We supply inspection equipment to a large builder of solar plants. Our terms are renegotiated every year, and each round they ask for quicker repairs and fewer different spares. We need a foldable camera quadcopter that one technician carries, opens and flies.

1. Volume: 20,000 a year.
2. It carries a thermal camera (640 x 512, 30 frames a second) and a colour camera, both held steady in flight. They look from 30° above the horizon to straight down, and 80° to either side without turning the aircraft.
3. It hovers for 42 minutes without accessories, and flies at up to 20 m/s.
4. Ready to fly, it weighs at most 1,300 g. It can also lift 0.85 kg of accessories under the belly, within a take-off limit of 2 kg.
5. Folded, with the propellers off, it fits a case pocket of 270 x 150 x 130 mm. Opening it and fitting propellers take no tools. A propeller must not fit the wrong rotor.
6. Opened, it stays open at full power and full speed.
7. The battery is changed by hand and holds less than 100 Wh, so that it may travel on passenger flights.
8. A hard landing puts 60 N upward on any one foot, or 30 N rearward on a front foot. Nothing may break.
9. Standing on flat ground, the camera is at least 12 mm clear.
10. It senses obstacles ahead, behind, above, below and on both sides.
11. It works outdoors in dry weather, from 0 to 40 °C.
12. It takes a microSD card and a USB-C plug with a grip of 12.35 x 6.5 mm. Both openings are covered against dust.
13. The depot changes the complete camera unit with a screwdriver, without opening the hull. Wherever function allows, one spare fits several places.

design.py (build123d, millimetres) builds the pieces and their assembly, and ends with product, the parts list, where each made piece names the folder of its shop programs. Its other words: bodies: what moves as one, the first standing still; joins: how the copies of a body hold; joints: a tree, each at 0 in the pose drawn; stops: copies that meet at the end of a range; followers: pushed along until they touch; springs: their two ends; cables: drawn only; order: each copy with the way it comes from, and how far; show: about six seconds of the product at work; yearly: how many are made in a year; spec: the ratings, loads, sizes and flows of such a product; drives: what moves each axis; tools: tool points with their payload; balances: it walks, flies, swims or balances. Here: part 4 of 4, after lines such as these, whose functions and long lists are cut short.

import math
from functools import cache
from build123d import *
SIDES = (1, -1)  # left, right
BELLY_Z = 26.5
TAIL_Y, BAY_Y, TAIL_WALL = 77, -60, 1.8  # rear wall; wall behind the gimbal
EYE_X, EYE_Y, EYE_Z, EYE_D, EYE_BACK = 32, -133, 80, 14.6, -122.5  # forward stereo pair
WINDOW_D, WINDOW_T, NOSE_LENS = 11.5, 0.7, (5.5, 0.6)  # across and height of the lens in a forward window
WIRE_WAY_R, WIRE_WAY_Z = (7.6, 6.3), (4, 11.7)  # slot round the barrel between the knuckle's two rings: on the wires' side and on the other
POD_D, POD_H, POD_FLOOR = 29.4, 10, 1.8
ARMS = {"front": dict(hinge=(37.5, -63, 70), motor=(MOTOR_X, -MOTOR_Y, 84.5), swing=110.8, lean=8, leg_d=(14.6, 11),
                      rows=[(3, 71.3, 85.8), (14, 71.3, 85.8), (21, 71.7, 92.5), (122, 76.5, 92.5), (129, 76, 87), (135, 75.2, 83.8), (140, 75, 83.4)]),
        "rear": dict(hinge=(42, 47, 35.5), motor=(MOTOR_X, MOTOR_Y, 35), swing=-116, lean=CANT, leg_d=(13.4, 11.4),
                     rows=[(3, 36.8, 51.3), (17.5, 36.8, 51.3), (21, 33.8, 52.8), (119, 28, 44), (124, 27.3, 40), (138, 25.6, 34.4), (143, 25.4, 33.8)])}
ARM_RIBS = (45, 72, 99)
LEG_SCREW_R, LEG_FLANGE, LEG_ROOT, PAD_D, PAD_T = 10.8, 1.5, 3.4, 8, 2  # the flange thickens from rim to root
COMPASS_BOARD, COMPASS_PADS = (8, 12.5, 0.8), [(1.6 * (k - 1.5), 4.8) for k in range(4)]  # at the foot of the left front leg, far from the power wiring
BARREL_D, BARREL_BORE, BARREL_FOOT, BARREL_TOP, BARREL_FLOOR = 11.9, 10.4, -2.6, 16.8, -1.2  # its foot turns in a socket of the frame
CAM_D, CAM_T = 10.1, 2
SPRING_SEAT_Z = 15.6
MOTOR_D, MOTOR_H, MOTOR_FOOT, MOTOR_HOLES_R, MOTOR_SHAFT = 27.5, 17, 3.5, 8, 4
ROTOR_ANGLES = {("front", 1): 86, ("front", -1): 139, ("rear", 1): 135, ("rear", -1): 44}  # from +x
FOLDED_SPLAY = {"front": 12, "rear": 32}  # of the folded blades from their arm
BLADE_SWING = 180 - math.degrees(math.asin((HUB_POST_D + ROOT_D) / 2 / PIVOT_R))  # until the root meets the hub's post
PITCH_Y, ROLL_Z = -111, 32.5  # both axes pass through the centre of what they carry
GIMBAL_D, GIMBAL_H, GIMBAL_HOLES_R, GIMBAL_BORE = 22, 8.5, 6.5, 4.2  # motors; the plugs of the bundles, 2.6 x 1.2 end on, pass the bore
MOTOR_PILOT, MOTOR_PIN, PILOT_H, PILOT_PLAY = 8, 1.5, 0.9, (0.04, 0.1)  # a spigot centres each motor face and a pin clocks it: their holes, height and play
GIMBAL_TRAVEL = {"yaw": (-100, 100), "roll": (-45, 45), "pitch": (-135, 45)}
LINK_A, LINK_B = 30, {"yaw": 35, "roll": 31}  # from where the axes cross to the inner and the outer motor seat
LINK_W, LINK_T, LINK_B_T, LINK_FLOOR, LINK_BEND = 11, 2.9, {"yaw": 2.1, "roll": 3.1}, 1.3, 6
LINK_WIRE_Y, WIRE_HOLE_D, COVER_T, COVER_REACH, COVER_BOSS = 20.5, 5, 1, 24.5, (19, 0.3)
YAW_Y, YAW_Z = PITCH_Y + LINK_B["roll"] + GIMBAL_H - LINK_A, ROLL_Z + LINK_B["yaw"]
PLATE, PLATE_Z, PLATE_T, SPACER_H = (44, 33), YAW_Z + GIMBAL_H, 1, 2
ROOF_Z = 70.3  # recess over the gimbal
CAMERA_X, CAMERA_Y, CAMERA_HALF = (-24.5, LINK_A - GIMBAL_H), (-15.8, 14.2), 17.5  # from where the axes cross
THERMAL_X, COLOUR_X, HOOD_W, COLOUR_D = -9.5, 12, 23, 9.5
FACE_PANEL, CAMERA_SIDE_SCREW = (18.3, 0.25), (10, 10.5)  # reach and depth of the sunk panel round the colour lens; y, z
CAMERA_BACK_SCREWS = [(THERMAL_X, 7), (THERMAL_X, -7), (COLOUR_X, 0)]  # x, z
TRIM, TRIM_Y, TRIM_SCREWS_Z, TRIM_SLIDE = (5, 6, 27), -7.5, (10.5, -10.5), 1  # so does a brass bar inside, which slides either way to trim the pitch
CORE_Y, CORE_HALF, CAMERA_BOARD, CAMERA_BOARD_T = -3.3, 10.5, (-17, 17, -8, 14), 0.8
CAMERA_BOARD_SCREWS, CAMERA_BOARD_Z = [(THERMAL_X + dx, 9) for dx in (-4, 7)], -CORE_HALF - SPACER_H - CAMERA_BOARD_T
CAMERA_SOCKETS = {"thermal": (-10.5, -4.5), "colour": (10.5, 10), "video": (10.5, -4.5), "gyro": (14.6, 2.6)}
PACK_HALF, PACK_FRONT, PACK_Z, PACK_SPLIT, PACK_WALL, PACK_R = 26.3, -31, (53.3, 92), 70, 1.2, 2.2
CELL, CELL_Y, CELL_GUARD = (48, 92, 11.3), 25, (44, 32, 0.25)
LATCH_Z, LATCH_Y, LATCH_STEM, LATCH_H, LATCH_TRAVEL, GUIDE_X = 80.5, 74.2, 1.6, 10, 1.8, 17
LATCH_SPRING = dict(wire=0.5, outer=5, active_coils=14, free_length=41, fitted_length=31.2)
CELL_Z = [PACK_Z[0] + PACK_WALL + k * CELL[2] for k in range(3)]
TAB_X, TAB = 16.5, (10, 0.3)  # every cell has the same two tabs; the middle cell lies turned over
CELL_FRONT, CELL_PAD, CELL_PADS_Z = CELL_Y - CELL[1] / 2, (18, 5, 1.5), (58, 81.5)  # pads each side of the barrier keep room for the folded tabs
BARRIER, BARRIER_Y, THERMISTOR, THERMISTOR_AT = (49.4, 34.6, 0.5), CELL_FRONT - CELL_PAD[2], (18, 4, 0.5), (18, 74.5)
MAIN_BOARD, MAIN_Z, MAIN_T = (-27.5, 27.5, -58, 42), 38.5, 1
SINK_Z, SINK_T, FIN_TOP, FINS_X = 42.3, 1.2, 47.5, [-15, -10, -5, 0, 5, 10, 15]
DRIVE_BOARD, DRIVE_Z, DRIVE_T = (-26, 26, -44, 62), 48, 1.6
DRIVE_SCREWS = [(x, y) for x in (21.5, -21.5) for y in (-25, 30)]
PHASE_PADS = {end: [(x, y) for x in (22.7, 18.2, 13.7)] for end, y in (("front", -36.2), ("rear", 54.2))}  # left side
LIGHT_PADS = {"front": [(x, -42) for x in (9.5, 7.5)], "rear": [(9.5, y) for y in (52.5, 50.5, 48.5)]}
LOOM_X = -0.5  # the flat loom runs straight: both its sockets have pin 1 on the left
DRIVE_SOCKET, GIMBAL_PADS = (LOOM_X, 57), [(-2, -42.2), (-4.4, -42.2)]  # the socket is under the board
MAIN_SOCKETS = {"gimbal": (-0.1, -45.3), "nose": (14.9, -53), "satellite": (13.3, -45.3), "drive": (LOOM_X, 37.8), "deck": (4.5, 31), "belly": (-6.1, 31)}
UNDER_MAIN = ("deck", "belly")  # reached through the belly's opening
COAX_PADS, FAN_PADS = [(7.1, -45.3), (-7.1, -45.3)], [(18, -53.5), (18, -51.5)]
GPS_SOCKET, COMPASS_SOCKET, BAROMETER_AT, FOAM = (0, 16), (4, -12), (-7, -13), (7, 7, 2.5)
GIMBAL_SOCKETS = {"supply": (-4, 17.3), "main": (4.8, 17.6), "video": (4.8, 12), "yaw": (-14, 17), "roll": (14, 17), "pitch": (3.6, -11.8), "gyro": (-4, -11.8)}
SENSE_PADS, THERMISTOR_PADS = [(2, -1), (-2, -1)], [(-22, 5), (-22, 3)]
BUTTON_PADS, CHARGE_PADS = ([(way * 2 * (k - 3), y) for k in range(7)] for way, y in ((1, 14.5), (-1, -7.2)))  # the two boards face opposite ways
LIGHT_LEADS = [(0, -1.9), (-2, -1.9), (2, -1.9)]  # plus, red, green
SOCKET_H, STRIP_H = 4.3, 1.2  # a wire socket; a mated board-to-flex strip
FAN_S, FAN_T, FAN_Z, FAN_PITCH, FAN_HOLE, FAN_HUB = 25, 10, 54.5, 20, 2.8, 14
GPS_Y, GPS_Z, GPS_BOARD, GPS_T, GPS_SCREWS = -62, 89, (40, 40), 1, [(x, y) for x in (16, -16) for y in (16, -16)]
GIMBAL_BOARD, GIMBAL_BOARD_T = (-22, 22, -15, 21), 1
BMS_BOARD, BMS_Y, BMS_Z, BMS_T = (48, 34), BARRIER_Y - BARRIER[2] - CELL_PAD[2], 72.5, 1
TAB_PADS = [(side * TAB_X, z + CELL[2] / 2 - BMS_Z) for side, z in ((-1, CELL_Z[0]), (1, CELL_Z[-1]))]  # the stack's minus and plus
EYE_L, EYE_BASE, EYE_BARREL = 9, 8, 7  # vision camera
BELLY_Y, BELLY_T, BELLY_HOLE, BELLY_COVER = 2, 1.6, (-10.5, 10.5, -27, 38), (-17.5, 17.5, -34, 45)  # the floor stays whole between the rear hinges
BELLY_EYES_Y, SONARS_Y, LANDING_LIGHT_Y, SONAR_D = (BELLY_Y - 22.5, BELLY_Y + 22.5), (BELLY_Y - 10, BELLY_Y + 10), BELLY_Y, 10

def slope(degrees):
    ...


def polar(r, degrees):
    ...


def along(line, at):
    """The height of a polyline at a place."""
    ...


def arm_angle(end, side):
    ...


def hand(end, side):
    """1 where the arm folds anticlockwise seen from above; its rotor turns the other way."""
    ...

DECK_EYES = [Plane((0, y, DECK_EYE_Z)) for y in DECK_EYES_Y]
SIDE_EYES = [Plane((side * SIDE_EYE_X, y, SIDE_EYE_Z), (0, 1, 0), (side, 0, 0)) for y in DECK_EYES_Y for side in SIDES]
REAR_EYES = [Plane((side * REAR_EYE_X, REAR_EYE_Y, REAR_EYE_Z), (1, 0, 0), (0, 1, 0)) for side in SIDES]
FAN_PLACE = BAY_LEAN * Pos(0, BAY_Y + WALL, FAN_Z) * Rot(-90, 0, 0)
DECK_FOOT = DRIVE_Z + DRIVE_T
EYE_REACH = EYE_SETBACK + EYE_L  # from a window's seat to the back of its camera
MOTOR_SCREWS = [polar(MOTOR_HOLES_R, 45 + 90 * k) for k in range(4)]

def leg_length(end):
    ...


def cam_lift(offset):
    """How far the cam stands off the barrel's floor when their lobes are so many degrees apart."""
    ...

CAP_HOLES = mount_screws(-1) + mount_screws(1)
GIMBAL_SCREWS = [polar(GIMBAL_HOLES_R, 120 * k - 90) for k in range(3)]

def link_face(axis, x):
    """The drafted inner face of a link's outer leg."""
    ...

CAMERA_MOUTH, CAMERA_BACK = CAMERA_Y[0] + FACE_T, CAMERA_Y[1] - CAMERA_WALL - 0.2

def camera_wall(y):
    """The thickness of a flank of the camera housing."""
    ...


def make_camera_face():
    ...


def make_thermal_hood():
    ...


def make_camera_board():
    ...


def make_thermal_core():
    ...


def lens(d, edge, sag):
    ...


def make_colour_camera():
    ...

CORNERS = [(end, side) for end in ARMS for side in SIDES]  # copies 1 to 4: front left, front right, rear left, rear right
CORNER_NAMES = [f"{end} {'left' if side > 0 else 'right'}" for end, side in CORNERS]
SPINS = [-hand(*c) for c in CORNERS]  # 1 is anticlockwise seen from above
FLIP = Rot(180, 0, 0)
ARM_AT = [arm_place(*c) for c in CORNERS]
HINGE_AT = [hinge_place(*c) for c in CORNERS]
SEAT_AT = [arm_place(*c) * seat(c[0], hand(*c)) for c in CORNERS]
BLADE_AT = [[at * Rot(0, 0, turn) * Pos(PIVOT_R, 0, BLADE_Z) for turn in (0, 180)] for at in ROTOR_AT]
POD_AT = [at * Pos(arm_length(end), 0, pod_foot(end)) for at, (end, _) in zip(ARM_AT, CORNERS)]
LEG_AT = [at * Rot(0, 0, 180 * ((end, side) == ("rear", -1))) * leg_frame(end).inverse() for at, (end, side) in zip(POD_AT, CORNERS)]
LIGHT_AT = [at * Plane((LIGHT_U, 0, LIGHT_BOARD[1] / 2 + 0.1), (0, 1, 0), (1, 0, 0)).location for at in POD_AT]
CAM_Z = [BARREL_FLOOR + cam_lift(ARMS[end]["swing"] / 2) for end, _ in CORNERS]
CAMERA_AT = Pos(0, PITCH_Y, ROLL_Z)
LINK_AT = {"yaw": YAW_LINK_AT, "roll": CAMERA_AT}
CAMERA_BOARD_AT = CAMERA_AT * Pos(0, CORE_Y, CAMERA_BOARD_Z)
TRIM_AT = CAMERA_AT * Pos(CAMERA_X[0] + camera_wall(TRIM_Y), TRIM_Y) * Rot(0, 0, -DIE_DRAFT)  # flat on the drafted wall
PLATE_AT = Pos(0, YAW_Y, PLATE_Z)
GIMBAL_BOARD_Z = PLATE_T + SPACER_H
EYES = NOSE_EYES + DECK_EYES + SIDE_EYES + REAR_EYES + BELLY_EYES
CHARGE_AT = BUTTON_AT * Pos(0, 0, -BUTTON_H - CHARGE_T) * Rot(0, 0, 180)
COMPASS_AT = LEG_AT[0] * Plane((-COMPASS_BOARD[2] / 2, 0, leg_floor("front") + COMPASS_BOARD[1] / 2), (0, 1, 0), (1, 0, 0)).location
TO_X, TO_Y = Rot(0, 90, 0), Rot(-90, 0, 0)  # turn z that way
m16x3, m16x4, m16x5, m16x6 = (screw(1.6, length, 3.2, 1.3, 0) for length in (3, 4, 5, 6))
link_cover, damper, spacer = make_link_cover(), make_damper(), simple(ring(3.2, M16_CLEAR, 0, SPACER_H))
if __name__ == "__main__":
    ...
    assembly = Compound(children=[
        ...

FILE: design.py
        *[TRIM_AT * Pos(-camera_wall(TRIM_Y + 1.5), 0, z) * TO_X * FLIP * m16x5 for z in TRIM_SCREWS_Z],  # Trim screw
        CAMERA_AT * make_thermal_core(),  # Thermal core-1
        CAMERA_AT * Pos(THERMAL_X, CAMERA_Y[0] + 3, 0) * FLIP * TO_Y * lens(11, 1.2, 1.3),  # Thermal lens-1
        CAMERA_BOARD_AT * make_camera_board(),  # Camera board-1
        *[CAMERA_BOARD_AT * Pos(x, y, CAMERA_BOARD_T) * spacer for x, y in CAMERA_BOARD_SCREWS],  # Camera board spacer
        *[CAMERA_BOARD_AT * Pos(x, y) * FLIP * m16x5 for x, y in CAMERA_BOARD_SCREWS],  # Camera board screw
        CAMERA_AT * make_colour_camera(),  # Colour camera-1
        CAMERA_AT * Pos(COLOUR_X, CAMERA_Y[0] + 1.5, 0) * FLIP * TO_Y * lens(6, 0.6, 0.7),  # Colour lens-1
        *[CAMERA_AT * Pos(x, CAMERA_Y[1], z) * TO_Y * m16x4 for x, z in CAMERA_BACK_SCREWS],  # Module screw
        CAMERA_AT * Pos(CAMERA_X[1], *CAMERA_SIDE_SCREW) * TO_X * m16x5,  # Camera side screw-1
        CAMERA_AT * make_camera_face(),  # Camera face-1
        CAMERA_AT * make_thermal_hood(),  # Thermal hood-1
    ])


# ======== The product
def xyz(place, *point):
    return [round(v, 3) for v in (place * Pos(*(point or (0, 0, 0)))).position]


def way(place, *direction):
    return [round(v, 5) for v in (place * Pos(*(direction or (0, 0, 1)))).position - place.position]


def copies(name, *numbers):
    return [f"{name}-{n}" for n in numbers]


def nth(name, k, each=1):
    """The copies of a piece that belong to the k-th corner or gimbal axis."""
    return copies(name, *range(k * each + 1, (k + 1) * each + 1))


def some(name, count):
    return nth(name, 0, count)


def made(material, finish, folder=None, **more):
    return dict(material=material, finish=finish, folder=folder, **more)


def bought(name, material, finish, grams, **more):
    return dict(bought=name, material=material, finish=finish, grams=grams, **more)


def tapped(d, pitch, ends):
    return [{"male": False, "d": d, "pitch": pitch, "from": list(a), "to": list(b)} for a, b in ends]


GREY, BLACK, SILVER, GRAPHITE = "#b4b5b7 plastic", "#26272a plastic", "#b9bbbe paint", "#3f4043 paint"
MOTOR = "brushless outrunner motor 2209, 750 KV, 12N14P, 13.2 V 14 A, shaft 4"
GIMBAL_MOTOR = "hollow-shaft gimbal motor 22 x 8.5, 9N12P, 12 V 0.7 A, with magnetic angle sensor and end stops"
THERMAL_CORE = "thermal camera core 640 x 512, 30 Hz, 13 mm lens, one MIPI lane, 5 V 1 W"
COLOUR_CAMERA = "camera module 1/2 inch 48 MP, four MIPI lanes, 5 V 1 W"
STATORS = ("Gimbal stator", "Roll stator", "Pitch stator")
FAN = "axial fan with brushless motor, 25 x 25 x 10, 5 V 0.6 W, 4 m3/h"
# The metric screws come with a patch of thread locker.
SCREWS = {"TAPPING 2x6": ["Shell screw", "Belly screw", "Bracket screw", "Carrier screw", "Leg screw", "Gimbal carrier screw"], "TAPPING 2x8": ["Satellite screw"],
          "TAPPING 2x10": ["Heat plate screw"], "TAPPING 2.9x9.5": ["Flange screw"], "TAPPING 3.5x9.5": ["Fan screw"], "ISO7045 M2x8": ["Deck screw"], "ISO4762 M2.5x5": ["Motor screw"],
          "ISO7380 M2.5x6": ["Hinge screw"], "ISO7045 M1.6x3": ["Stator screw"], "ISO7045 M1.6x4": ["Rotor screw", "Pitch screw", "Module screw"],
          "ISO7045 M1.6x5": ["Roll rotor screw", "Camera side screw", "Camera board screw", "Trim screw"], "ISO7045 M1.6x6": ["Gimbal board screw", "Mount screw"],
          "RIVET 2x6": ["Blade rivet"], "FOOT 8x2": ["Foot pad"]}
PIECES = {
    "Frame": made("PA6-GF30", GREY),  # glass-filled polyamide
    **{name: made("PC-ABS", GREY) for name in ("Top shell", "Belly cover", "Battery deck", "Gimbal carrier")},
    **{name: made("PC-ABS", BLACK) for name in ("Nose bezel", "Visor", "Bay grille", "Front leg", "Rear foot", "Thermal hood")},
    **{name: made("PC-ABS V0", GREY) for name in ("Battery tray", "Battery lid")}, "Cell barrier": made("PC V0", BLACK),
    **{name: made("PA6-GF30", BLACK) for name in ("Front arm left", "Front arm right", "Rear arm left", "Rear arm right", "Front arm lid", "Rear arm lid")},
    **{name: made("PA6-GF30", BLACK) for name in ("Prop mount", "Prop mount anticlockwise", "Prop hub", "Prop hub anticlockwise", "Prop cap")},
    "Blade clockwise": made("PA6-GF30", "#3d3e41 plastic", "blade_cw"), "Blade anticlockwise": made("PA6-GF30", "#3d3e41 plastic", "blade_ccw"),
    "Battery latch": made("acetal (POM)", GREY), "Port door": made("TPE", GREY), "Light lens": made("PC", "#e4e6e8 plastic"), "Damper": made("silicone", "#55585c plastic"),
    "Hinge shaft": made("stainless steel 420", "stainless steel", threads=tapped(2.5, 0.45, [((0, 0, BARREL_FOOT), (0, 0, BARREL_FOOT + 6))])),
    **{name: made("stainless steel 420", "stainless steel") for name in ("Hinge cam", "Hinge barrel")},
    **{name: made("spring steel", "steel") for name in ("Front hinge spring", "Rear hinge spring")},
    **{name: made("stainless steel 304", "stainless steel") for name in ("Prop spring", "Latch spring")},
    **{name: made("aluminium A380", "aluminium") for name in ("Heat plate", "Stereo bracket", "Vision carrier")},
    "Camera housing": made("aluminium A380", GRAPHITE), "Camera face": made("aluminium A380", SILVER),
    "Yaw link": made("aluminium A380", GRAPHITE), "Roll link": made("aluminium A380", SILVER), "Camera cap": made("zinc", GRAPHITE),
    "Trim weight": made("brass C360", "brass", threads=tapped(1.6, 0.35, [((0, 0, z), (TRIM[0], 0, z)) for z in TRIM_SCREWS_Z])),
    "Yaw link cover": made("PC-ABS", BLACK, "link_cover"), "Roll link cover": made("PC-ABS", GREY, "link_cover"),
    "Gimbal plate": made("aluminium 5052-H32", "aluminium"),
    **{name: made("FR4", "black") for name in ("Main board", "Drive board", "Satellite board", "Gimbal board", "Camera board", "Battery board", "Charge board", "Compass board", "Light board")},
    **{name: {"bought": size} for size, names in SCREWS.items() for name in names},
    "Motor base": bought(MOTOR, "aluminium 6061", "black anodised", 4.8, threads=tapped(2.5, 0.45, [((x, y, 0), (x, y, MOTOR_FOOT)) for x, y in MOTOR_SCREWS])),
    "Motor windings": bought(MOTOR, "copper on silicon steel", "copper", 21), "Motor bearing": bought(MOTOR, "steel", "steel", 1),
    "Motor bell": bought(MOTOR, "steel and NdFeB", "#1f2022 paint", 13.2),
    "Motor cap": bought(MOTOR, "aluminium and steel", "#b5242a paint", 5.6, threads=tapped(1.6, 0.35, [((x, y, MOTOR_H), (x, y, MOTOR_H - 2.2)) for x, y in CAP_HOLES])),
    **{name: bought(GIMBAL_MOTOR, "aluminium 6061", "#8d8f93 paint", 2.2, threads=tapped(1.6, 0.35, [((x, y, 0), (x, y, 2.2)) for x, y in GIMBAL_SCREWS])) for name in STATORS},
    "Gimbal windings": bought(GIMBAL_MOTOR, "copper on silicon steel", "copper", 3.6), "Gimbal bearings": bought(GIMBAL_MOTOR, "steel", "steel", 0.7),
    "Gimbal encoder": bought(GIMBAL_MOTOR, "polyimide", "#b8782a plastic", 0.1),
    "Gimbal rotor": bought(GIMBAL_MOTOR, "aluminium, steel and NdFeB", "#2f3033 paint", 5.5, threads=tapped(1.6, 0.35, [((x, y, GIMBAL_H), (x, y, GIMBAL_H - 2.2)) for x, y in GIMBAL_SCREWS])),
    "Thermal core": bought(THERMAL_CORE, "aluminium", "black anodised", 22,
                           threads=tapped(1.6, 0.35, [((x, CAMERA_BACK, z), (x, CAMERA_BACK - 4, z)) for x, z in CAMERA_BACK_SCREWS[:2]]
                                          + [((x, CORE_Y + y, -CORE_HALF), (x, CORE_Y + y, 3 - CORE_HALF)) for x, y in CAMERA_BOARD_SCREWS])),
    "Thermal lens": bought(THERMAL_CORE, "germanium", "#12a39a paint", 0.9),
    "Colour camera": bought(COLOUR_CAMERA, "aluminium and plastic", "#3a3c40 plastic", 7,
                            threads=tapped(1.6, 0.35, [((COLOUR_X, CAMERA_BACK, 0), (COLOUR_X, CAMERA_BACK - 4, 0)),
                                                       [(CAMERA_X[1] - camera_wall(CAMERA_BACK) - depth, *CAMERA_SIDE_SCREW) for depth in (0, 4)]])),
    "Colour lens": bought(COLOUR_CAMERA, "glass", "#16332b paint", 0.1),
    "Vision camera": bought("global-shutter camera module 8 x 8 x 9, one LVDS lane with embedded clock, 3.3 V 0.15 W", "plastic", "black plastic", 0.6),
    "Window": bought("tinted cover glass 11.5 x 0.7", "glass", "#15171b paint", 0.18),
    "Nose window": bought("tinted cover glass 11.5 x 0.7 with a 5.5 mm lens", "glass", "#2c2e33 paint", 0.2),
    "Ultrasonic transducer": bought("ultrasonic transducer 40 kHz, 10 x 7", "aluminium", "black plastic", 0.8),
    "Landing light": bought("LED module 5 mm, white, 5 V 0.5 W", "epoxy", "white plastic", 0.2),
    "Patch antenna": bought("GNSS ceramic patch antenna 25 x 25 x 4", "ceramic", "#d9b28a plastic", 9),
    "Isolator": bought("silicone gel isolator 5.2 x 3 on a bonded brass sleeve, bore 2.1, 0.25 N/mm", "silicone", "black rubber", 0.05),  # the board floats at 40 Hz
    "Barometer foam": bought("self-adhesive open-cell foam cap 7 x 7 x 2.5", "foam", "black rubber", 0.01),
    "Processor": bought("vision and video processor with memory and regulators, BGA 19 x 19, 5 V 4 W", "epoxy and silicon", "black plastic", 1.4),
    "Thermal pad": bought("thermal pad 16 x 16 x 1", "silicone", "#6db3e0 plastic", 0.7),
    "Battery plug": bought("battery blade plug, 8 blades, three a pole, 75 A", "PA9T and copper alloy", "black plastic", 5),
    "Battery socket": bought("battery blade socket, 8 ways, three a pole, 75 A", "PA9T and copper alloy", "black plastic", 3),
    "Cell": bought("lithium polymer pouch cell 3.85 V 7.1 Ah, 11.3 x 48 x 92, tabs 10 x 0.3 at 33 pitch", "lithium polymer", "aluminium", 105),
    "Cell guard": bought("self-adhesive aramid insulating sheet 44 x 32 x 0.25", "aramid paper", "#d8cfa8 plastic", 0.3),
    "Cell thermistor": bought("film thermistor NTC 10k, 18 x 4 x 0.5, with leads", "polyimide", "#b8782a plastic", 0.1),
    "Power button": bought("sealed momentary push button 9 mm, with solder pins", "plastic", "#55585c plastic", 0.8),
    "Light pipe": bought("light pipe 2 x 5.4", "PC", "clear", 0.02), "Cell pad": bought("double-sided adhesive foam pad 18 x 5 x 1.5, V0", "foam", "black rubber", 0.03),
    "Fan frame": bought(FAN, "PBT", "black plastic", 4.6), "Fan rotor": bought(FAN, "PBT on a ring magnet", "dark grey plastic", 3.2),
    "Antenna": bought("printed dipole antenna 2.4 and 5.8 GHz, 46 x 11", "FR4", "green plastic", 0.7),
    **{name: bought("spacer sleeve 3.2 x 1.8 x 2", "brass", "brass", 0.1) for name in ("Board spacer", "Camera board spacer")},
    "Hinge shim": bought("thrust washer 2.7 x 6 x 0.5", "phosphor bronze", "bronze", 0.1),
    "Prop spring plate": bought("shim washer 4.2 x 9 x 0.3", "stainless steel 301", "stainless steel", 0.12),
    "Short cable bush": bought("nylon cable bush for a 5 mm hole, 1.3 long", "nylon", "black plastic", 0.01),
    "Wide cable bush": bought("nylon cable bush for an 8 mm hole, 1 long", "nylon", "black plastic", 0.02),
    "Blade washer": bought("wave washer 4.8 x 7.8 x 0.12, 1.0 free, 11 N at 0.3", "stainless steel 301", "stainless steel", 0.03),
}
for name, piece in PIECES.items():
    if "bought" not in piece:
        piece["folder"] = piece["folder"] or name.lower().replace(" ", "_")
PIECES["Heat plate"]["threads"] = tapped(2, 0.4, [((x, y, DRIVE_Z), (x, y, SINK_Z)) for x, y in DRIVE_SCREWS])

UP, DOWN, LEFT, RIGHT, FORE, AFT = [0, 0, 1], [0, 0, -1], [1, 0, 0], [-1, 0, 0], [0, -1, 0], [0, 1, 0]


def put(names, direction=None, travel=30, **more):
    return {"put": [names] if isinstance(names, str) else names, **({"from": direction, "travel": travel} if direction else {}), **more}


def group(name, *steps):
    return {"group": name, "steps": list(steps)}


def stator_parts(k):
    return [f"{STATORS[k]}-1", *(f"Gimbal {part}-{k + 1}" for part in ("windings", "bearings", "encoder"))]


bodies, joints, joins, stops, followers, springs, drives, arm_steps, prop_steps = {"frame": ["Frame-1"]}, [], [], [], [], [], [], [], []
FOLDED = {}  # how each propeller lies while its arm folds
for k, ((end, side), corner) in enumerate(zip(CORNERS, CORNER_NAMES)):
    n, turn, swing = k + 1, hand(end, side), abs(ARMS[end]["swing"])
    arm_copy, lid = f"{end.title()} arm {corner.split()[1]}-1", f"{end.title()} arm lid-{k % 2 + 1}"
    leg_copy, spring = f"{'Front leg' if end == 'front' else 'Rear foot'}-{k % 2 + 1}", f"{end.title()} hinge spring-{k % 2 + 1}"
    blades = nth("Blade clockwise" if turn > 0 else "Blade anticlockwise", k // 2, 2)
    mount_copy, hub_copy = (f"Prop {part}{' anticlockwise' * (SPINS[k] > 0)}-{k // 2 + 1}" for part in ("mount", "hub"))
    fixed, turning = [f"Motor base-{n}", f"Motor windings-{n}", *nth("Motor bearing", k, 2)], [f"Motor bell-{n}", f"Motor cap-{n}"]
    in_leg, axis, under = ["Compass board-1"] * (k == 0) + [f"Antenna-{n}"] * (end == "front"), way(SEAT_AT[k]), way(SEAT_AT[k], 0, 0, -1)
    bodies[f"{corner} arm"] = [arm_copy, lid, leg_copy, *in_leg, *fixed, *nth("Motor screw", k, 4), *nth("Leg screw", k, 2),
                               *(f"{part}-{n}" for part in ("Foot pad", "Light lens", "Light board", "Hinge barrel"))]
    bodies[f"{corner} cam"] = [f"Hinge cam-{n}"]
    bodies[f"{corner} rotor"] = [*turning, *nth("Mount screw", k, 2), *nth("Blade rivet", k, 2), *nth("Blade washer", k, 2), mount_copy, hub_copy,
                                 *(f"Prop {part}-{n}" for part in ("spring", "spring plate", "cap"))]
    FOLDED[corner] = {f"{corner} rotor": round(90 + turn * FOLDED_SPLAY[end] + arm_angle(end, side) - ROTOR_ANGLES[end, side], 1), f"{corner} blade 1": 90, f"{corner} blade 2": -90}
    # With friction, 120 N on the cam's ramps hold the arm on either stop with 0.48 N m and press it home with 0.2; the rotor asks 0.09 in hover and 0.27 at its peak, and drag at 20 m/s 0.11 more
    joints += [{"name": f"{corner} fold", "type": "hinge", "on": "frame", "moves": f"{corner} arm", "at": xyz(HINGE_AT[k]), "axis": [0, 0, turn], "range": [0, swing],
                "after": dict(FOLDED[corner]), "holds_by": [f"Hinge cam-{n}", f"Hinge barrel-{n}"], "lifted": True},
               {"name": f"{corner} detent", "type": "slide", "on": "frame", "moves": f"{corner} cam", "at": xyz(HINGE_AT[k]), "axis": UP,
                "range": [round(cam_lift(90) + BARREL_FLOOR - CAM_Z[k], 2), round(cam_lift(0) + BARREL_FLOOR - CAM_Z[k] + 0.1, 2)]},
               {"name": f"{corner} rotor", "type": "hinge", "on": f"{corner} arm", "moves": f"{corner} rotor", "at": xyz(SEAT_AT[k]), "axis": axis}]
    # A folded front arm lays its pod on the battery's tail; with the battery out, the shoulder stops it at the same angle
    rests = ("Frame-1", "Battery lid-1" if end == "front" else "Frame-1")
    stops += [{"joint": f"{corner} fold", "at": at, "between": [arm_copy, rest]} for at, rest in zip((0, swing), rests)]
    followers.append({"joint": f"{corner} detent", "between": [f"Hinge cam-{n}", f"Hinge barrel-{n}"], "toward": -1})
    springs.append({"copy": spring, "from": [f"{corner} cam", xyz(HINGE_AT[k], 0, 0, CAM_Z[k] + CAM_T)], "to": ["frame", xyz(HINGE_AT[k], 0, 0, SPRING_SEAT_Z)]})
    # 750 rpm/V gives 12.7 mN m/A: 7 A rated, 12.5 A peak. Hover 3,700 rpm; 4.9 N of thrust at the rating, 8.6 N at 6,600 rpm and the peak
    drives.append({"joint": f"{corner} rotor", "by": [f"Motor windings-{n}", f"Motor bell-{n}"], "rated": 0.089, "peak": 0.159, "speed": 39600})
    for j, blade in enumerate(blades):
        name = f"{corner} blade {j + 1}"
        bodies[name] = [blade]
        joints.append({"name": name, "type": "hinge", "on": f"{corner} rotor", "moves": name, "at": xyz(BLADE_AT[k][j]), "axis": axis,
                       "range": [-int(BLADE_SWING), int(BLADE_SWING)], "holds_by": [f"Blade washer-{2 * k + j + 1}", blade]})
        stops += [{"joint": name, "at": sign * int(BLADE_SWING), "between": [blade, hub_copy]} for sign in SIDES]
    # Lids of arms and battery are welded by ultrasound: shear tongues and energy director are drawn as moulded, and melt where they overlap
    joins += [[lid, arm_copy, "weld"], [f"Light lens-{n}", arm_copy, "glue"], [f"Light board-{n}", arm_copy, "glue"], [f"Foot pad-{n}", leg_copy, "glue"],
              [f"Hinge barrel-{n}", arm_copy, "press"], *([name, leg_copy, "glue"] for name in in_leg),
              [hub_copy, mount_copy, "snap"]]  # a bayonet, whose spring lifts the lugs into their seats
    arm_steps += [group(f"{corner} leg", put(leg_copy), *(put(name, way(LEG_AT[k]), 80) for name in in_leg), put(f"Foot pad-{n}", way(LEG_AT[k], 0, 0, -1), 5)),
                  # The cam is greased and threaded on the shaft behind its spring, in sight, with the shaft upside down
                  group(f"{corner} hinge", put(f"Hinge shaft-{n}"), put(spring, DOWN, 20), put(f"Hinge cam-{n}", DOWN, 10)),
                  # All leads, with their plugs, are laid through the open channel and the empty knuckle. Then the lid is welded, and the barrel pressed home over an anvil
                  group(f"{corner} arm", put(arm_copy), put(fixed + turning, axis), put(nth("Motor screw", k, 4), under, 15), put(f"Light board-{n}", DOWN, 10),
                        put(f"Light lens-{n}", DOWN, 10), put(f"@{corner} leg", DOWN, 10), put(nth("Leg screw", k, 2), DOWN, 10), put(lid, DOWN, 10),
                        put(f"Hinge barrel-{n}", UP, 30), put(f"@{corner} hinge", UP, 30), put(f"Hinge shim-{n}", DOWN, 10), put(f"Hinge screw-{n}", DOWN, 12),
                        *(put(name, axis, 20) for name in (f"Prop spring-{n}", f"Prop spring plate-{n}", mount_copy)), put(nth("Mount screw", k, 2), axis, 12)),
                  put(f"@{corner} arm", UP, 60), put(nth("Flange screw", k, 2), UP, 15)]
    prop_steps += [group(f"{corner} propeller", put(hub_copy), put(blades, axis, 10), put(nth("Blade washer", k, 2), axis, 6), put(f"Prop cap-{n}", axis, 10),
                         put(nth("Blade rivet", k, 2), axis, 12)),
                   put(f"@{corner} propeller", axis, 15, turn={"at": xyz(SEAT_AT[k]), "axis": axis, "angle": 90 * SPINS[k]})]
for joint in joints[:10:5]:  # the rear arms fold first: the front legs swing past them
    rear = joint["name"].replace("front", "rear")
    joint["after"].update({**FOLDED[rear.removesuffix(" fold")], rear: abs(ARMS["rear"]["swing"])})

bodies |= {"yaw": ["Yaw link-1", "Yaw link cover-1", "Gimbal rotor-1", *stator_parts(1), *nth("Stator screw", 0, 3), *some("Rotor screw", 3), "Short cable bush-1", "Wide cable bush-1"],
           "roll": ["Roll link-1", "Roll link cover-1", "Gimbal rotor-2", *stator_parts(2), *nth("Stator screw", 1, 3), *some("Roll rotor screw", 3), "Short cable bush-2", "Wide cable bush-2"],
           "camera": ["Camera housing-1", "Gimbal rotor-3", "Camera cap-1", "Camera face-1", "Thermal hood-1", "Thermal core-1", "Thermal lens-1", "Colour camera-1", "Colour lens-1",
                      "Camera side screw-1", "Wide cable bush-3", *some("Pitch screw", 3), *some("Module screw", 3), "Trim weight-1", *some("Trim screw", 2),
                      "Camera board-1", *some("Camera board spacer", 2), *some("Camera board screw", 2)],
           "battery": ["Battery tray-1", "Battery lid-1", "Battery board-1", "Battery socket-1", "Power button-1", "Latch spring-1", "Cell guard-1", "Cell barrier-1", "Cell thermistor-1",
                       "Charge board-1", *some("Cell", 3), *some("Cell pad", 4), *some("Light pipe", 4)],
           "left latch": ["Battery latch-1"], "right latch": ["Battery latch-2"], "fan": ["Fan rotor-1"]}
joints += [{"name": "gimbal yaw", "type": "hinge", "on": "frame", "moves": "yaw", "at": [0, YAW_Y, YAW_Z], "axis": UP, "range": list(GIMBAL_TRAVEL["yaw"])},
           {"name": "gimbal roll", "type": "hinge", "on": "yaw", "moves": "roll", "at": [0, PITCH_Y + LINK_B["roll"], ROLL_Z], "axis": FORE, "range": list(GIMBAL_TRAVEL["roll"])},
           {"name": "gimbal pitch", "type": "hinge", "on": "roll", "moves": "camera", "at": [CAMERA_X[1], PITCH_Y, ROLL_Z], "axis": RIGHT, "range": list(GIMBAL_TRAVEL["pitch"])},
           {"name": "fan", "type": "hinge", "on": "frame", "moves": "fan", "at": xyz(FAN_PLACE), "axis": way(FAN_PLACE)},
           {"name": "battery", "type": "slide", "on": "frame", "moves": "battery", "at": [0, 0, PACK_Z[0]], "axis": AFT, "range": [0, 110], "comes_out": True,
            "after": {"left latch": LATCH_TRAVEL, "right latch": LATCH_TRAVEL}, "holds_by": ["Battery latch-1", "Top shell-1"]},
           *({"name": name, "type": "slide", "on": "battery", "moves": name, "at": [side * PACK_HALF, LATCH_Y, LATCH_Z], "axis": [-side, 0, 0], "range": [0, LATCH_TRAVEL]}
             for name, side in (("left latch", 1), ("right latch", -1)))]
stops += [{"joint": name, "at": at, "between": [f"Battery latch-{k + 1}", "Battery lid-1"]} for k, name in enumerate(("left latch", "right latch")) for at in (0, LATCH_TRAVEL)]
stops.append({"joint": "battery", "at": 0, "between": ["Battery tray-1", "Battery deck-1"]})
springs.append({"copy": "Latch spring-1", "from": ["right latch", [-LATCH_SPRING["fitted_length"] / 2, LATCH_Y, LATCH_Z]], "to": ["left latch", [LATCH_SPRING["fitted_length"] / 2, LATCH_Y, LATCH_Z]]})
for k, (axis, travel) in enumerate(GIMBAL_TRAVEL.items()):
    motor = [f"{STATORS[k]}-1", f"Gimbal rotor-{k + 1}"]
    drives.append({"joint": f"gimbal {axis}", "by": motor, "rated": 0.006, "peak": 0.015, "speed": 300})  # 4.7 and 12 kPa in the air gap
    stops += [{"joint": f"gimbal {axis}", "at": at, "between": motor[::-1]} for at in travel]
drives.append({"joint": "fan", "by": ["Fan frame-1", "Fan rotor-1"], "rated": 0.0002, "peak": 0.0004, "speed": 60000})
EYE_HOLDERS = ["Stereo bracket-1"] * 2 + ["Vision carrier-1"] * 8 + ["Belly cover-1"] * 2

WINDOWS = some("Nose window", 2) + some("Window", 10)
WINDOW_HOLDERS = ["Nose bezel-1"] * 2 + ["Top shell-1"] * 8 + ["Belly cover-1"] * 2
joins += [[f"Vision camera-{k + 1}", holder, "glue"] for k, holder in enumerate(EYE_HOLDERS)] + [[name, holder, "glue"] for name, holder in zip(WINDOWS, WINDOW_HOLDERS)]
joins += [[bush, holder, "glue"] for k, holder in enumerate(("Yaw link-1", "Roll link-1", "Camera housing-1")) for bush in (f"Wide cable bush-{k + 1}", *nth("Short cable bush", k, k < 2))]
# Cells, thermal pad, link covers and camera cap are held by adhesive film, so that the covers can be lifted for the screws behind them.
joins += [["Nose bezel-1", "Frame-1", "glue"], ["Visor-1", "Top shell-1", "glue"], *([door, "Frame-1", "press"] for door in some("Port door", 2)),
          *([name, "Belly cover-1", "glue"] for name in (*some("Ultrasonic transducer", 2), "Landing light-1")),
          ["Patch antenna-1", "Satellite board-1", "solder"], ["Processor-1", "Main board-1", "solder"], ["Thermal pad-1", "Heat plate-1", "glue"],
          ["Battery plug-1", "Drive board-1", "solder"], ["Battery socket-1", "Battery board-1", "solder"], ["Battery lid-1", "Battery tray-1", "weld"],
          ["Power button-1", "Charge board-1", "solder"], *([name, "Battery tray-1", "glue"] for name in ("Power button-1", *some("Light pipe", 4))),
          *([f"Cell pad-{k + 1}", name, "glue"] for k, other in enumerate(("Cell-1", "Cell-3", "Battery board-1", "Battery board-1")) for name in (other, "Cell barrier-1")),
          ["Cell-1", "Battery tray-1", "glue"], ["Cell-2", "Cell-1", "glue"], ["Cell-3", "Cell-2", "glue"], ["Cell guard-1", "Cell-2", "glue"],
          ["Cell thermistor-1", "Cell-2", "glue"], ["Barometer foam-1", "Satellite board-1", "glue"],
          ["Yaw link cover-1", "Yaw link-1", "glue"], ["Roll link cover-1", "Roll link-1", "glue"],
          ["Thermal lens-1", "Thermal core-1", "glue"], ["Colour lens-1", "Colour camera-1", "glue"],
          ["Camera face-1", "Camera housing-1", "glue"], ["Thermal hood-1", "Camera face-1", "glue"], ["Camera cap-1", "Camera housing-1", "glue"]]


def fit_each(names, numbers, sign):
    """Cameras or windows, each along its own line of sight."""
    return [put(names[n - 1], way(EYES[n - 1].location, 0, 0, sign), 12) for n in numbers]


CAMERAS = some("Vision camera", len(EYES))
# Built, wired, balanced and tried on the bench
gimbal = [
    put("Gimbal plate-1"), put([*stator_parts(0), "Gimbal rotor-1"], DOWN, 10), put(some("Damper", 4), DOWN, 10), put(some("Board spacer", 3), UP, 5),
    put("Gimbal board-1", UP, 5), put(some("Gimbal board screw", 3), UP, 10), put("Gimbal carrier-1", DOWN, 15),
    group("yaw link", put("Yaw link-1"), put("Short cable bush-1", AFT, 5), put("Wide cable bush-1", DOWN, 5),
          put([*stator_parts(1), "Gimbal rotor-2"], FORE, 15), put(nth("Stator screw", 0, 3), AFT, 8)),
    put("@yaw link", DOWN, 60), put(some("Rotor screw", 3), DOWN, 8),
    group("roll link", put("Roll link-1"), put("Short cable bush-2", LEFT, 5), put("Wide cable bush-2", FORE, 5)),
    put("@roll link", FORE, 70), put(some("Roll rotor screw", 3), FORE, 8),
    group("thermal unit", put(["Thermal core-1", "Thermal lens-1"]), put(some("Camera board spacer", 2), DOWN, 5), put("Camera board-1", DOWN, 5), put(some("Camera board screw", 2), DOWN, 8)),
    group("camera", put("Camera housing-1"), put("Wide cable bush-3", RIGHT, 50), put([*stator_parts(2), "Gimbal rotor-3"], LEFT, 10),
          put(some("Pitch screw", 3), RIGHT, 50), put("Camera cap-1", RIGHT, 5),
          put("@thermal unit", FORE, 35), put(["Colour camera-1", "Colour lens-1"], FORE, 35), put(some("Module screw", 3), AFT, 8),
          put("Trim weight-1", FORE, 15), put(some("Trim screw", 2), way(TRIM_AT, -1, 0, 0), 8),
          put("Camera side screw-1", LEFT, 8), put("Camera face-1", FORE, 8), put("Thermal hood-1", FORE, 8)),
    put("@camera", path=[[-PILOT_H - 0.2, 0, 0], [0, -60, 0]]), put(nth("Stator screw", 1, 3), LEFT, 8), put("Roll link cover-1", LEFT, 5), put("Yaw link cover-1", AFT, 5),
]
airframe = [
    put("Frame-1"),
    group("main board", put("Main board-1"), put("Processor-1", UP, 5)), put("@main board", UP, 60),
    group("heat plate", put("Heat plate-1"), put("Thermal pad-1", DOWN, 8)), put("@heat plate", UP, 60), put(some("Heat plate screw", 4), UP, 20),
    put(["Fan frame-1", "Fan rotor-1"], way(FAN_PLACE, 0, -1, 0), 50), put("Bay grille-1", FORE, 5), put(some("Fan screw", 2), way(FAN_PLACE, 0, 0, -1), 10),
    *arm_steps,
    group("forward eyes", put("Stereo bracket-1"), *fit_each(CAMERAS, (1, 2), 1)), put("@forward eyes", UP, 20), put(some("Bracket screw", 2), UP, 12),
    put("Nose bezel-1", FORE, 20), *fit_each(WINDOWS, (1, 2), 1),
    # The antennas and the flexes of nose, gimbal and satellite board are plugged into the open main board.
    # The arms' slack loops reach the drive board above the frame, where they are soldered
    group("drive board", put("Drive board-1"), put("Battery plug-1", UP, 5)), put("@drive board", UP, 50),
    put("Battery deck-1", path=[[0, 0, 5.5], [0, 6, 0], [0, 0, 40]]), put(some("Deck screw", 4), UP, 15),
    group("upper eyes", put("Vision carrier-1"), *fit_each(CAMERAS, range(3, 11), 1)),
    group("satellite receiver", put("Satellite board-1"), put("Patch antenna-1", UP, 5), put("Barometer foam-1", DOWN, 5), put(some("Isolator", 4), UP, 6)),
    group("top", put("Top shell-1"), put("Visor-1", DOWN, 60), put("@upper eyes", DOWN, 60), put(some("Carrier screw", 2), DOWN, 12), put("@satellite receiver", DOWN, 40),
          put(some("Satellite screw", 4), DOWN, 12), *fit_each(WINDOWS, range(3, 11), 1)),
    put("@top", UP, 60), put(some("Shell screw", 6), DOWN, 35),
    put("Port door-1", LEFT, 12), put("Port door-2", RIGHT, 12),
    # The flexes of deck and belly are plugged in through the belly's opening
    group("belly", put("Belly cover-1"), *fit_each(CAMERAS, (11, 12), -1), *fit_each(WINDOWS, (11, 12), 1), put(some("Ultrasonic transducer", 2), UP, 12), put("Landing light-1", UP, 12)),
    put("@belly", DOWN, 20), put(some("Belly screw", 6), DOWN, 10),
    # The gimbal's flex and supply leads hang out of the hatch, and are plugged into its board there
    group("gimbal", *gimbal), put("@gimbal", DOWN, 40), put(some("Gimbal carrier screw", 4), DOWN, 10),
    *prop_steps,
]
order = [
    group("protection board", put("Battery board-1"), put("Battery socket-1", FORE, 5)),
    group("latches", put("Battery latch-1"), put("Latch spring-1", RIGHT, 20), put("Battery latch-2", RIGHT, 20)),
    group("middle cell", put("Cell-2"), put("Cell thermistor-1", RIGHT, 5)),
    # On the bench the series tabs are welded and folded; barrier and board slide on along the end tabs, which are soldered from the board's open face
    group("cell stack", put("Cell-1"), put("@middle cell", UP, 20), put("Cell-3", UP, 20), put("Cell guard-1", AFT, 5), put(nth("Cell pad", 0, 2), FORE, 5),
          put("Cell barrier-1", FORE, 10), put(nth("Cell pad", 1, 2), FORE, 5), put("@protection board", FORE, 10)),
    group("button", put("Charge board-1"), put("Power button-1", AFT, 5)),
    put("Battery tray-1"), put("@cell stack", UP, 40), put("@button", UP, 20), put(some("Light pipe", 4), UP, 5),
    put("@latches", UP, 15), put("Battery lid-1", UP, 30),
    group("airframe", *airframe),  # in use it is the battery that slides, and its barbs push the latches aside
    put("@airframe", FORE, 125, aside={"Battery latch-1": [-LATCH_TRAVEL, 0, 0], "Battery latch-2": [LATCH_TRAVEL, 0, 0]}),
]

# Electrics
# - Battery rail, 11.55 V (13.2 charged), 10 A in hover, 53 A peak: three cells -> tabs -> protection board (two 30 A fuses and the cut-off transistors in the plus lead,
#   shunt in the minus lead, which is never opened) -> 75 A blade socket and plug -> drive board. The power button wakes the monitor and the pack's controller, which has it
#   switch the transistors, over a bus of their own; this is the stop. A second bus reports to the aircraft by two blades. A short circuit is cut 10 us after the monitor trips.
#   The monitor reads each cell by a balancing lead, and the stack's temperature by a thermistor on the middle cell. Seven leads reach the charge board: button and four lights.
# - Gimbal supply, 11.55 V, 2 A peak: 3 A fuse on the drive board -> four leads, two a pole, each to a 1 A contact of its own -> gimbal board.
# - 5 V, 3 A: converter on the drive board -> flat 15-way loom, pin to pin, three cores each way -> main board: processor, radio, both cameras, fan, landing light, satellite board; and the light boards.
# - 3.3 V, 3 A: converter on the main board: flight controller, twelve vision cameras. Satellite and gimbal boards regulate their own.
# - Rotors: each a bridge of the drive board, whose controller reads a shunt and limits it to 12.5 A, and three 22 AWG wires; sensorless, braked electrically.
#   Speed and faults come back on the throttle line (bidirectional DShot). Lights: red at the front, two leads an arm; at the rear red and green, a transistor each and three leads, for the state.
# - Inertial sensor and barometer: on the isolated satellite board, one flex to the main board. Compass: in the left front leg, a screened four-core lead to the satellite board.
# - Gimbal: each motor a DRV8313 of the gimbal board (0.7 A) and one lead, which also brings its two Hall signals back. The camera board's gyro has a bundle to the gimbal board.
# - Cameras: a flex each to the camera board; from there two micro-coax bundles take five lanes, two clocks, a control bus and 5 V to the gimbal board,
#   and one flex takes them on to the main board, with the gimbal's serial link.
# - Ultrasonic transducers (a bridge drives one; the other is heard through two 40 kHz band-pass stages, 870 times) and landing light (a transistor): the belly flex. Antennas: a coax each. Fan: a transistor, two leads.
# - Vision cameras: a lane each, with a shared clock and trigger. Their leads are the branches of three flexes: nose, deck and belly.
# Flexes and coax bundles end in 0.4 mm board-to-flex strips, wires in crimped plugs. The plugs and the service slack are left out
PHASE_D, COAX_D, LEAD_D, FAN_LEAD_D, LOOM_D, BUNDLE_D, FLEX_T, BEND = 1.3, 1.13, 0.5, 1, 0.8, 0.7, 0.3, 3.3  # BEND: diameters of radius
WRAP_R, AMBER, POLES = WIRE_WAY_R[0] - PHASE_D / 2 - 0.1, "#b8782a plastic", ("red rubber", "black rubber")
MAIN_TOP, GIMBAL_TOP = MAIN_Z + MAIN_T, PLATE_Z + GIMBAL_BOARD_Z + GIMBAL_BOARD_T


def cable(d, finish, *legs):
    """legs: (body, place, corners in that place); each corner is rounded."""
    corners = [(body, (place * Pos(*point)).position) for body, place, points in legs for point in points]
    runs = [b - a for (_, a), (_, b) in zip(corners, corners[1:])]
    through = [(*corners[0], runs[0])]
    for (body, corner), before, after in zip(corners[1:], runs, runs[1:]):
        reach = BEND * d * slope(max(before.get_angle(after), 12) / 2)
        through += [(body, corner - before.normalized() * reach, before), (body, corner + after.normalized() * reach, after)]
    through.append((*corners[-1], runs[-1]))
    return {"d": d, "finish": finish, "through": [[body, [round(v, 2) for v in point], [round(v, 3) for v in run.normalized()]] for body, point, run in through]}


def inboard(*points, side=1):
    return "frame", Location(), [(side * x, y, z) for x, y, z in points]


def to_strip(name, dx, dy, z):
    """The last stretch of a flex: from the height z to the main board, and along it on to its strip."""
    (x, y), level = MAIN_SOCKETS[name], MAIN_Z - STRIP_H if name in UNDER_MAIN else MAIN_TOP + STRIP_H
    lane = dy * (name in UNDER_MAIN)
    return [(x + dx, y + dy, z), (x + dx, y + dy, level), (x, y + lane, level)]


def arm_cable(k, d, finish, start, across, height, tail, loop=()):
    """From the pod along the channel, where the wires lie side by side, round the barrel, where they lie one above another, and through a slack loop."""
    (end, side), body = CORNERS[k], f"{CORNER_NAMES[k]} arm"
    turn, z, feet = hand(end, side), ARMS[end]["hinge"][2] + height, [row[:2] for row in ARMS[end]["rows"]]
    wrap = [(20, 1.2), (8.6, 1.2), *(polar(WRAP_R / math.cos(math.radians(17.5)), angle) for angle in (-47.5, -82.5, -117.5))]
    channel = [(u, v, along(feet, u) + above) for u, v, above in ((ARM_RIBS[2] + 12, across, 3), (ARM_RIBS[0] - 4, 0, height - 3.4))]
    loop = loop or ([(4, -68, z + 2), (4, -52, z + 2)] if end == "front" else [(23, 59.5, z), (10, 62, z), (12, 72, z - 2), (25, 70, z - 4)])
    return cable(d, finish, *((body, *leg) for leg in start), (body, ARM_AT[k], [*channel, *((u, turn * v, z) for u, v in wrap)]),
                 ("frame", HINGE_AT[k], [(-10, 1.5 * turn, height), (-14, 1.5 * turn, height)]), inboard(*loop, *tail, side=side))


def down_to(end, x, y):
    """Into a hole of the drive board: the front arms' wires from above, the rear ones' from below."""
    return [(x, y, DECK_FOOT + 12), (x, y, DECK_FOOT)] if end == "front" else [(x, y, DRIVE_Z - 12), (x, y, DRIVE_Z)]


GROOVE = LINK_A + (LINK_FLOOR + LINK_T) / 2


def through_link(axis, offset, motor_lead=False):
    """From the inner motor's shaft, or from its foot, along the recess, through the hole, and between the ribs to the outer motor's shaft."""
    start = [(LINK_A + PILOT_H, 2.8, offset), (GROOVE, 5.2, offset)] if motor_lead else [(GROOVE, 0, offset)]
    inner = link_face(axis, 0)
    return axis, LINK_AT[axis], [*start, (GROOVE, LINK_WIRE_Y - 1.9, offset), (LINK_A - 2.5, LINK_WIRE_Y + 3.2, offset), (LINK_A - 7, inner - 2.4, offset), (0, inner - 1.8, offset)]


def over_the_gimbal(offset):
    """Out of the yaw motor, into a slack bow above the gimbal board."""
    return "frame", PLATE_AT, [(offset, 0, GIMBAL_TOP - PLATE_Z + 8)]


def on_gimbal_board(name, aside=0):
    """Down on to a strip, or into a wire socket."""
    (x, y), height = GIMBAL_SOCKETS[name], SOCKET_H if name == "supply" else STRIP_H
    return inboard((x + aside, YAW_Y + y, GIMBAL_TOP + height + 3), (x + aside, YAW_Y + y, GIMBAL_TOP + height))


def in_camera(name, *points, aside=0):
    """From a strip of the camera board, along the board to under the first point, and on."""
    (x, y), level = CAMERA_SOCKETS[name], CAMERA_BOARD_Z + CAMERA_BOARD_T + STRIP_H
    return "camera", CAMERA_AT, [(x, CORE_Y + y + aside, level), (*points[0][:2], level), *points]


def in_battery(*points):
    return "battery", Location(), points


cables = []
for k, (end, side) in enumerate(CORNERS):
    for j, ((u, v, z), pad) in enumerate(zip([(-10.85, 0.7, 3.4), (-9.7, 0, 2), (-10.85, -0.7, 3.4)], PHASE_PADS[end])):
        cables.append(arm_cable(k, PHASE_D, "black rubber", [(SEAT_AT[k], [(u, v, MOTOR_FOOT + 1), (u, v, z - POD_H)])], 2 * v, 7.55 - 1.35 * j, down_to(end, *pad)))
    for (v, z), pad, (finish, across, height) in zip(LIGHT_LEADS, LIGHT_PADS[end], [("red rubber", -2.5, 10.7), ("black rubber", -3.5, 11.25), ("green rubber", 3.5, 10.15)]):
        start = [(LIGHT_AT[k], [(v, z, 0), (v, z, -6), (across, z + 1.8, -16)])]
        cables.append(arm_cable(k, LEAD_D, finish, start, across, height, down_to(end, *pad)))
    if end == "front":
        (x, y), level = COAX_PADS[0], MAIN_TOP + 2.1
        start = [(LEG_AT[k], [(0, 0, -10), (0, 0, 4.4)]), (POD_AT[k], [(-9, 2.6, 4.4)])]
        cables.append(arm_cable(k, COAX_D, "grey rubber", start, 2.6, 8.8, [(x + 11, y - 0.5, FAN_Z + 14), (x + 11, y - 0.5, level), (x, y, level)]))
(v, z), (x, y) = COMPASS_PADS[1], COMPASS_SOCKET
start = [(COMPASS_AT, [(v, z, COMPASS_BOARD[2]), (v, z + 3, COMPASS_BOARD[2] + 1)]), (LEG_AT[0], [(1.4, -1.4, 4.4)]), (POD_AT[0], [(-9, -2.6, 4.4)])]
cables.append(arm_cable(0, FAN_LEAD_D, "blue rubber", start, -2.9, 9.9, [(x, GPS_Y + y + 5, GPS_Z - STRIP_H - 0.4), (x, GPS_Y + y, GPS_Z - STRIP_H)], [(14, -68, 80), (9, -64, GPS_Z - 2.5)]))
OVER_BAY, FLANK_GAP = ROOF_Z + 12, COLOUR_X + 6.1  # where looms cross the bulkheads; between the colour camera and the housing
# What crosses a gimbal axis is a round, loose bundle of fine wire or micro-coax, laid straight at mid-travel: the twist stretches it by under 0.2 %
for aside, offset in ((0.42, 0.04), (-0.42, -0.78)):
    y = CORE_Y + CAMERA_SOCKETS["video"][1] - aside
    cables.append(cable(LOOM_D, "black rubber", in_camera("video", (FLANK_GAP, y, offset - 2.5), (FLANK_GAP, 0, offset), aside=-aside), through_link("roll", offset),
                        through_link("yaw", offset), over_the_gimbal(offset), on_gimbal_board("video", aside)))
cables += [
    cable(FLEX_T, AMBER, in_camera("thermal", (CAMERA_SOCKETS["thermal"][0], CORE_Y - 8.3, 1.5 - CORE_HALF), (CAMERA_SOCKETS["thermal"][0], CORE_Y, 1.5 - CORE_HALF))),
    cable(FLEX_T, AMBER, in_camera("colour", (CAMERA_SOCKETS["colour"][0], CORE_Y + 14, -7))),
    cable(LEAD_D, "black rubber", in_camera("gyro", (FLANK_GAP, 2.6, -3.9), (FLANK_GAP, 0, -1.45)), through_link("roll", -1.45), through_link("yaw", -1.45),
          over_the_gimbal(-1.45), on_gimbal_board("gyro")),
    cable(BUNDLE_D, "black rubber", through_link("roll", 0.8, True), through_link("yaw", 0.8), over_the_gimbal(0.8), on_gimbal_board("pitch")),
    cable(BUNDLE_D, "black rubber", through_link("yaw", 1.5, True), over_the_gimbal(1.5), on_gimbal_board("roll")),
    cable(FLEX_T, AMBER, ("frame", PLATE_AT, [(-1.2, 1.4, 0), (-1.2, 1.4, GIMBAL_TOP - PLATE_Z + 4.5)]), on_gimbal_board("yaw")),
    cable(FLEX_T, AMBER, inboard(*to_strip("gimbal", 0, -2.4, OVER_BAY - 2)[::-1], (1.5, BAY_Y - 8, OVER_BAY)), on_gimbal_board("main")),
    *(cable(LOOM_D, finish, inboard((x + aside, y, DECK_FOOT), (x + aside, y, OVER_BAY + 0.5), (x + aside, BAY_Y - 8, OVER_BAY + 0.5)), on_gimbal_board("supply", pins + aside))
      for (x, y), finish, pins in zip(GIMBAL_PADS, POLES, (1, -1)) for aside in (0.5, -0.5)),
    cable(FLEX_T, AMBER, inboard(*((GPS_SOCKET[0] + dx, GPS_Y + GPS_SOCKET[1] + 3 * bool(dx), GPS_Z - STRIP_H) for dx in (0, 1)), (7, GPS_Y + GPS_SOCKET[1] + 5, OVER_BAY),
                                 *to_strip("satellite", 0, -2.4, FAN_Z + 6))),
    cable(0.6, "grey rubber", inboard(*((*DRIVE_SOCKET, DRIVE_Z - depth) for depth in (SOCKET_H, 7)), (LOOM_X, DRIVE_SOCKET[1] - 5, DRIVE_Z - 7), (LOOM_X, DRIVE_SOCKET[1] - 9, DRIVE_Z - 2),
                                      *((*MAIN_SOCKETS["drive"], MAIN_TOP + SOCKET_H + above) for above in (2.6, 0)))),
    *(cable(FAN_LEAD_D, finish, inboard((FAN_S / 2, y, MAIN_TOP + 12), (x + 0.8, y, MAIN_TOP + 12), (x, y, MAIN_TOP))) for (x, y), finish in zip(FAN_PADS, POLES)),
    *(cable(FLEX_T, AMBER, inboard((EYE_X, EYE_BACK + 0.15, EYE_Z + EYE_BASE / 2), (EYE_X, EYE_BACK + 0.15, EYE_Z + 7), (22, EYE_BACK + 4, EYE_Z + 8), (22, YAW_Y + 10, EYE_Z + 8),
                                   (6, BAY_Y - 17, OVER_BAY + 2), side=side), inboard((5.5, BAY_Y + 3, OVER_BAY + 1), *to_strip("nose", 0, -3.8, OVER_BAY - 3))) for side in SIDES),
]
UNDERPASS = MAIN_Z - 3.4
for k, eye in enumerate(DECK_EYES + SIDE_EYES + REAR_EYES):  # under the carrier, down between battery and flank, and under the main board
    (x, y, z), step = (eye.location * Pos(0, 0, 1.9 - EYE_REACH)).position, 0.35 * (k - 3.5)
    lane = MAIN_BOARD[3] - 3.7 + step
    start = [(0, y + math.copysign(EYE_BASE / 2, lane - y), z), (3, y + math.copysign(7, lane - y), z), (9, lane, z + 0.5), (11, lane, 96)] if k < 2 else [(x, y, z - EYE_BASE / 2), (x, y, 95.5)]
    cables.append(cable(FLEX_T, AMBER, inboard(*start, (22, lane, 95.5), (29, lane, 93), (29, lane, UNDERPASS), *to_strip("deck", 4, step, UNDERPASS))))
BELLY_LEADS = [(0, y, BELLY_Z - BELLY_T + WINDOW_T + EYE_REACH) for y in BELLY_EYES_Y] + [(0, y, BELLY_Z - BELLY_T + 7) for y in SONARS_Y] + [(0, LANDING_LIGHT_Y, BELLY_Z + 2)]
for k, (x, y, z) in enumerate(BELLY_LEADS):
    start = [(-EYE_BASE / 2, y, z - 1.5), (-8, y, z - 1.5)] if k < 2 else [(x, y, z), (x, y, UNDERPASS - 1), (-7.5, y + 2, UNDERPASS)]
    cables.append(cable(FLEX_T, AMBER, inboard(*start, *to_strip("belly", -3.5, 0.5 * (k - 2), UNDERPASS))))
BEHIND_BARRIER = (CELL_FRONT + BARRIER_Y) / 2
cables += [cable(TAB[1], "aluminium", in_battery((x, CELL_FRONT, BMS_Z + y), (x, BMS_Y, BMS_Z + y))) for x, y in TAB_PADS]
for side, z, (x, y) in zip(SIDES, CELL_Z[1:], SENSE_PADS):
    cables += [cable(TAB[1], "aluminium", in_battery(*((side * TAB_X, BEHIND_BARRIER, z + up * CELL[2] / 2) for up in SIDES))),
               cable(0.3, "white rubber", in_battery((side * TAB_X, BEHIND_BARRIER, z), (side * 7, BEHIND_BARRIER, BMS_Z + y), (x, BEHIND_BARRIER, BMS_Z + y), (x, BMS_Y, BMS_Z + y)))]
for (x, y), up in zip(THERMISTOR_PADS, SIDES):
    flank = -(CELL[0] + THERMISTOR[2]) / 2
    cables.append(cable(0.3, "black rubber", in_battery((flank, THERMISTOR_AT[0] - THERMISTOR[0] / 2, THERMISTOR_AT[1] + up), (flank, CELL_FRONT + 6, BMS_Z + y),
                                                        (flank, BMS_Y + 1.3, BMS_Z + y), (x, BMS_Y + 1.3, BMS_Z + y), (x, BMS_Y, BMS_Z + y))))
for (x, y), pad in zip(BUTTON_PADS, CHARGE_PADS):
    over, (_, back, z), front = CELL_Z[-1] + CELL[2] + 1.5, (CHARGE_AT * Pos(*pad)).position, BMS_Y + 1
    cables.append(cable(0.3, "grey rubber", in_battery((x, back, z), (x, back - 2.8, z), (x, back - 2.8, over), (x, front, over), (x, front, BMS_Z + y), (x, BMS_Y, BMS_Z + y))))

SPIN = {f"{name} rotor": spin for name, spin in zip(CORNER_NAMES, SPINS)}


def flying(turns, **angles):
    return {**{name: 360 * turns * sign for name, sign in SPIN.items()}, "fan": 360 * turns, **{f"gimbal {axis}": angle for axis, angle in angles.items()}}


STOWED = {joint: angle for pose in FOLDED.values() for joint, angle in pose.items()}
show = [*({"move": move, "seconds": 0.9, "steady": True} for move in (flying(2, pitch=25, yaw=0, roll=0), flying(4, pitch=-90, yaw=0, roll=0),
                                                                      flying(6, pitch=-30, yaw=70, roll=20), flying(8, pitch=-30, yaw=-70, roll=-20))),
        {"move": {joint: angle + STOWED.get(joint, 0) for joint, angle in flying(10, pitch=0, yaw=0, roll=0).items()}, "seconds": 0.9},
        {"move": {joint: angle for joint, angle in STOWED.items() if "blade" in joint}, "seconds": 0.5},
        *({"move": {f"{end} {side} fold": abs(ARMS[end]["swing"]) for side in ("left", "right")}, "seconds": 0.7} for end in ("rear", "front"))]
FEET = {leg: xyz(LEG_AT[k], 0, 0, PAD_T / 2 - leg_length(CORNERS[k][0])) for k, leg in ((0, "Front leg-1"), (2, "Rear foot-1"))}

product = {
    "name": "Folding thermal camera quadcopter", "yearly": 20000, "balances": True,
    "pieces": PIECES, "bodies": bodies, "joins": joins, "joints": joints, "stops": stops, "followers": followers, "springs": springs, "drives": drives,
    "cables": cables, "order": order,
    "tools": [{"on": "Frame-1", "at": [0, 0, BELLY_Z], "payload_kg": 0.85}],
    "show": show,
    "spec": {"grams": 1110, "volts": 11.55, "watts": 117, "run_hours": 0.7,
             "loads": [*({"on": f"Motor base-{n}", "newtons": 8.6, "way": UP} for n in (1, 3)), *({"on": leg, "newtons": 60, "way": UP, "at": at} for leg, at in FEET.items()),
                       {"on": "Front leg-1", "newtons": 30, "way": AFT, "at": FEET["Front leg-1"]}, {"joint": "front left fold", "newtons": 60}]},  # peak thrust, a hard landing, a hand
}
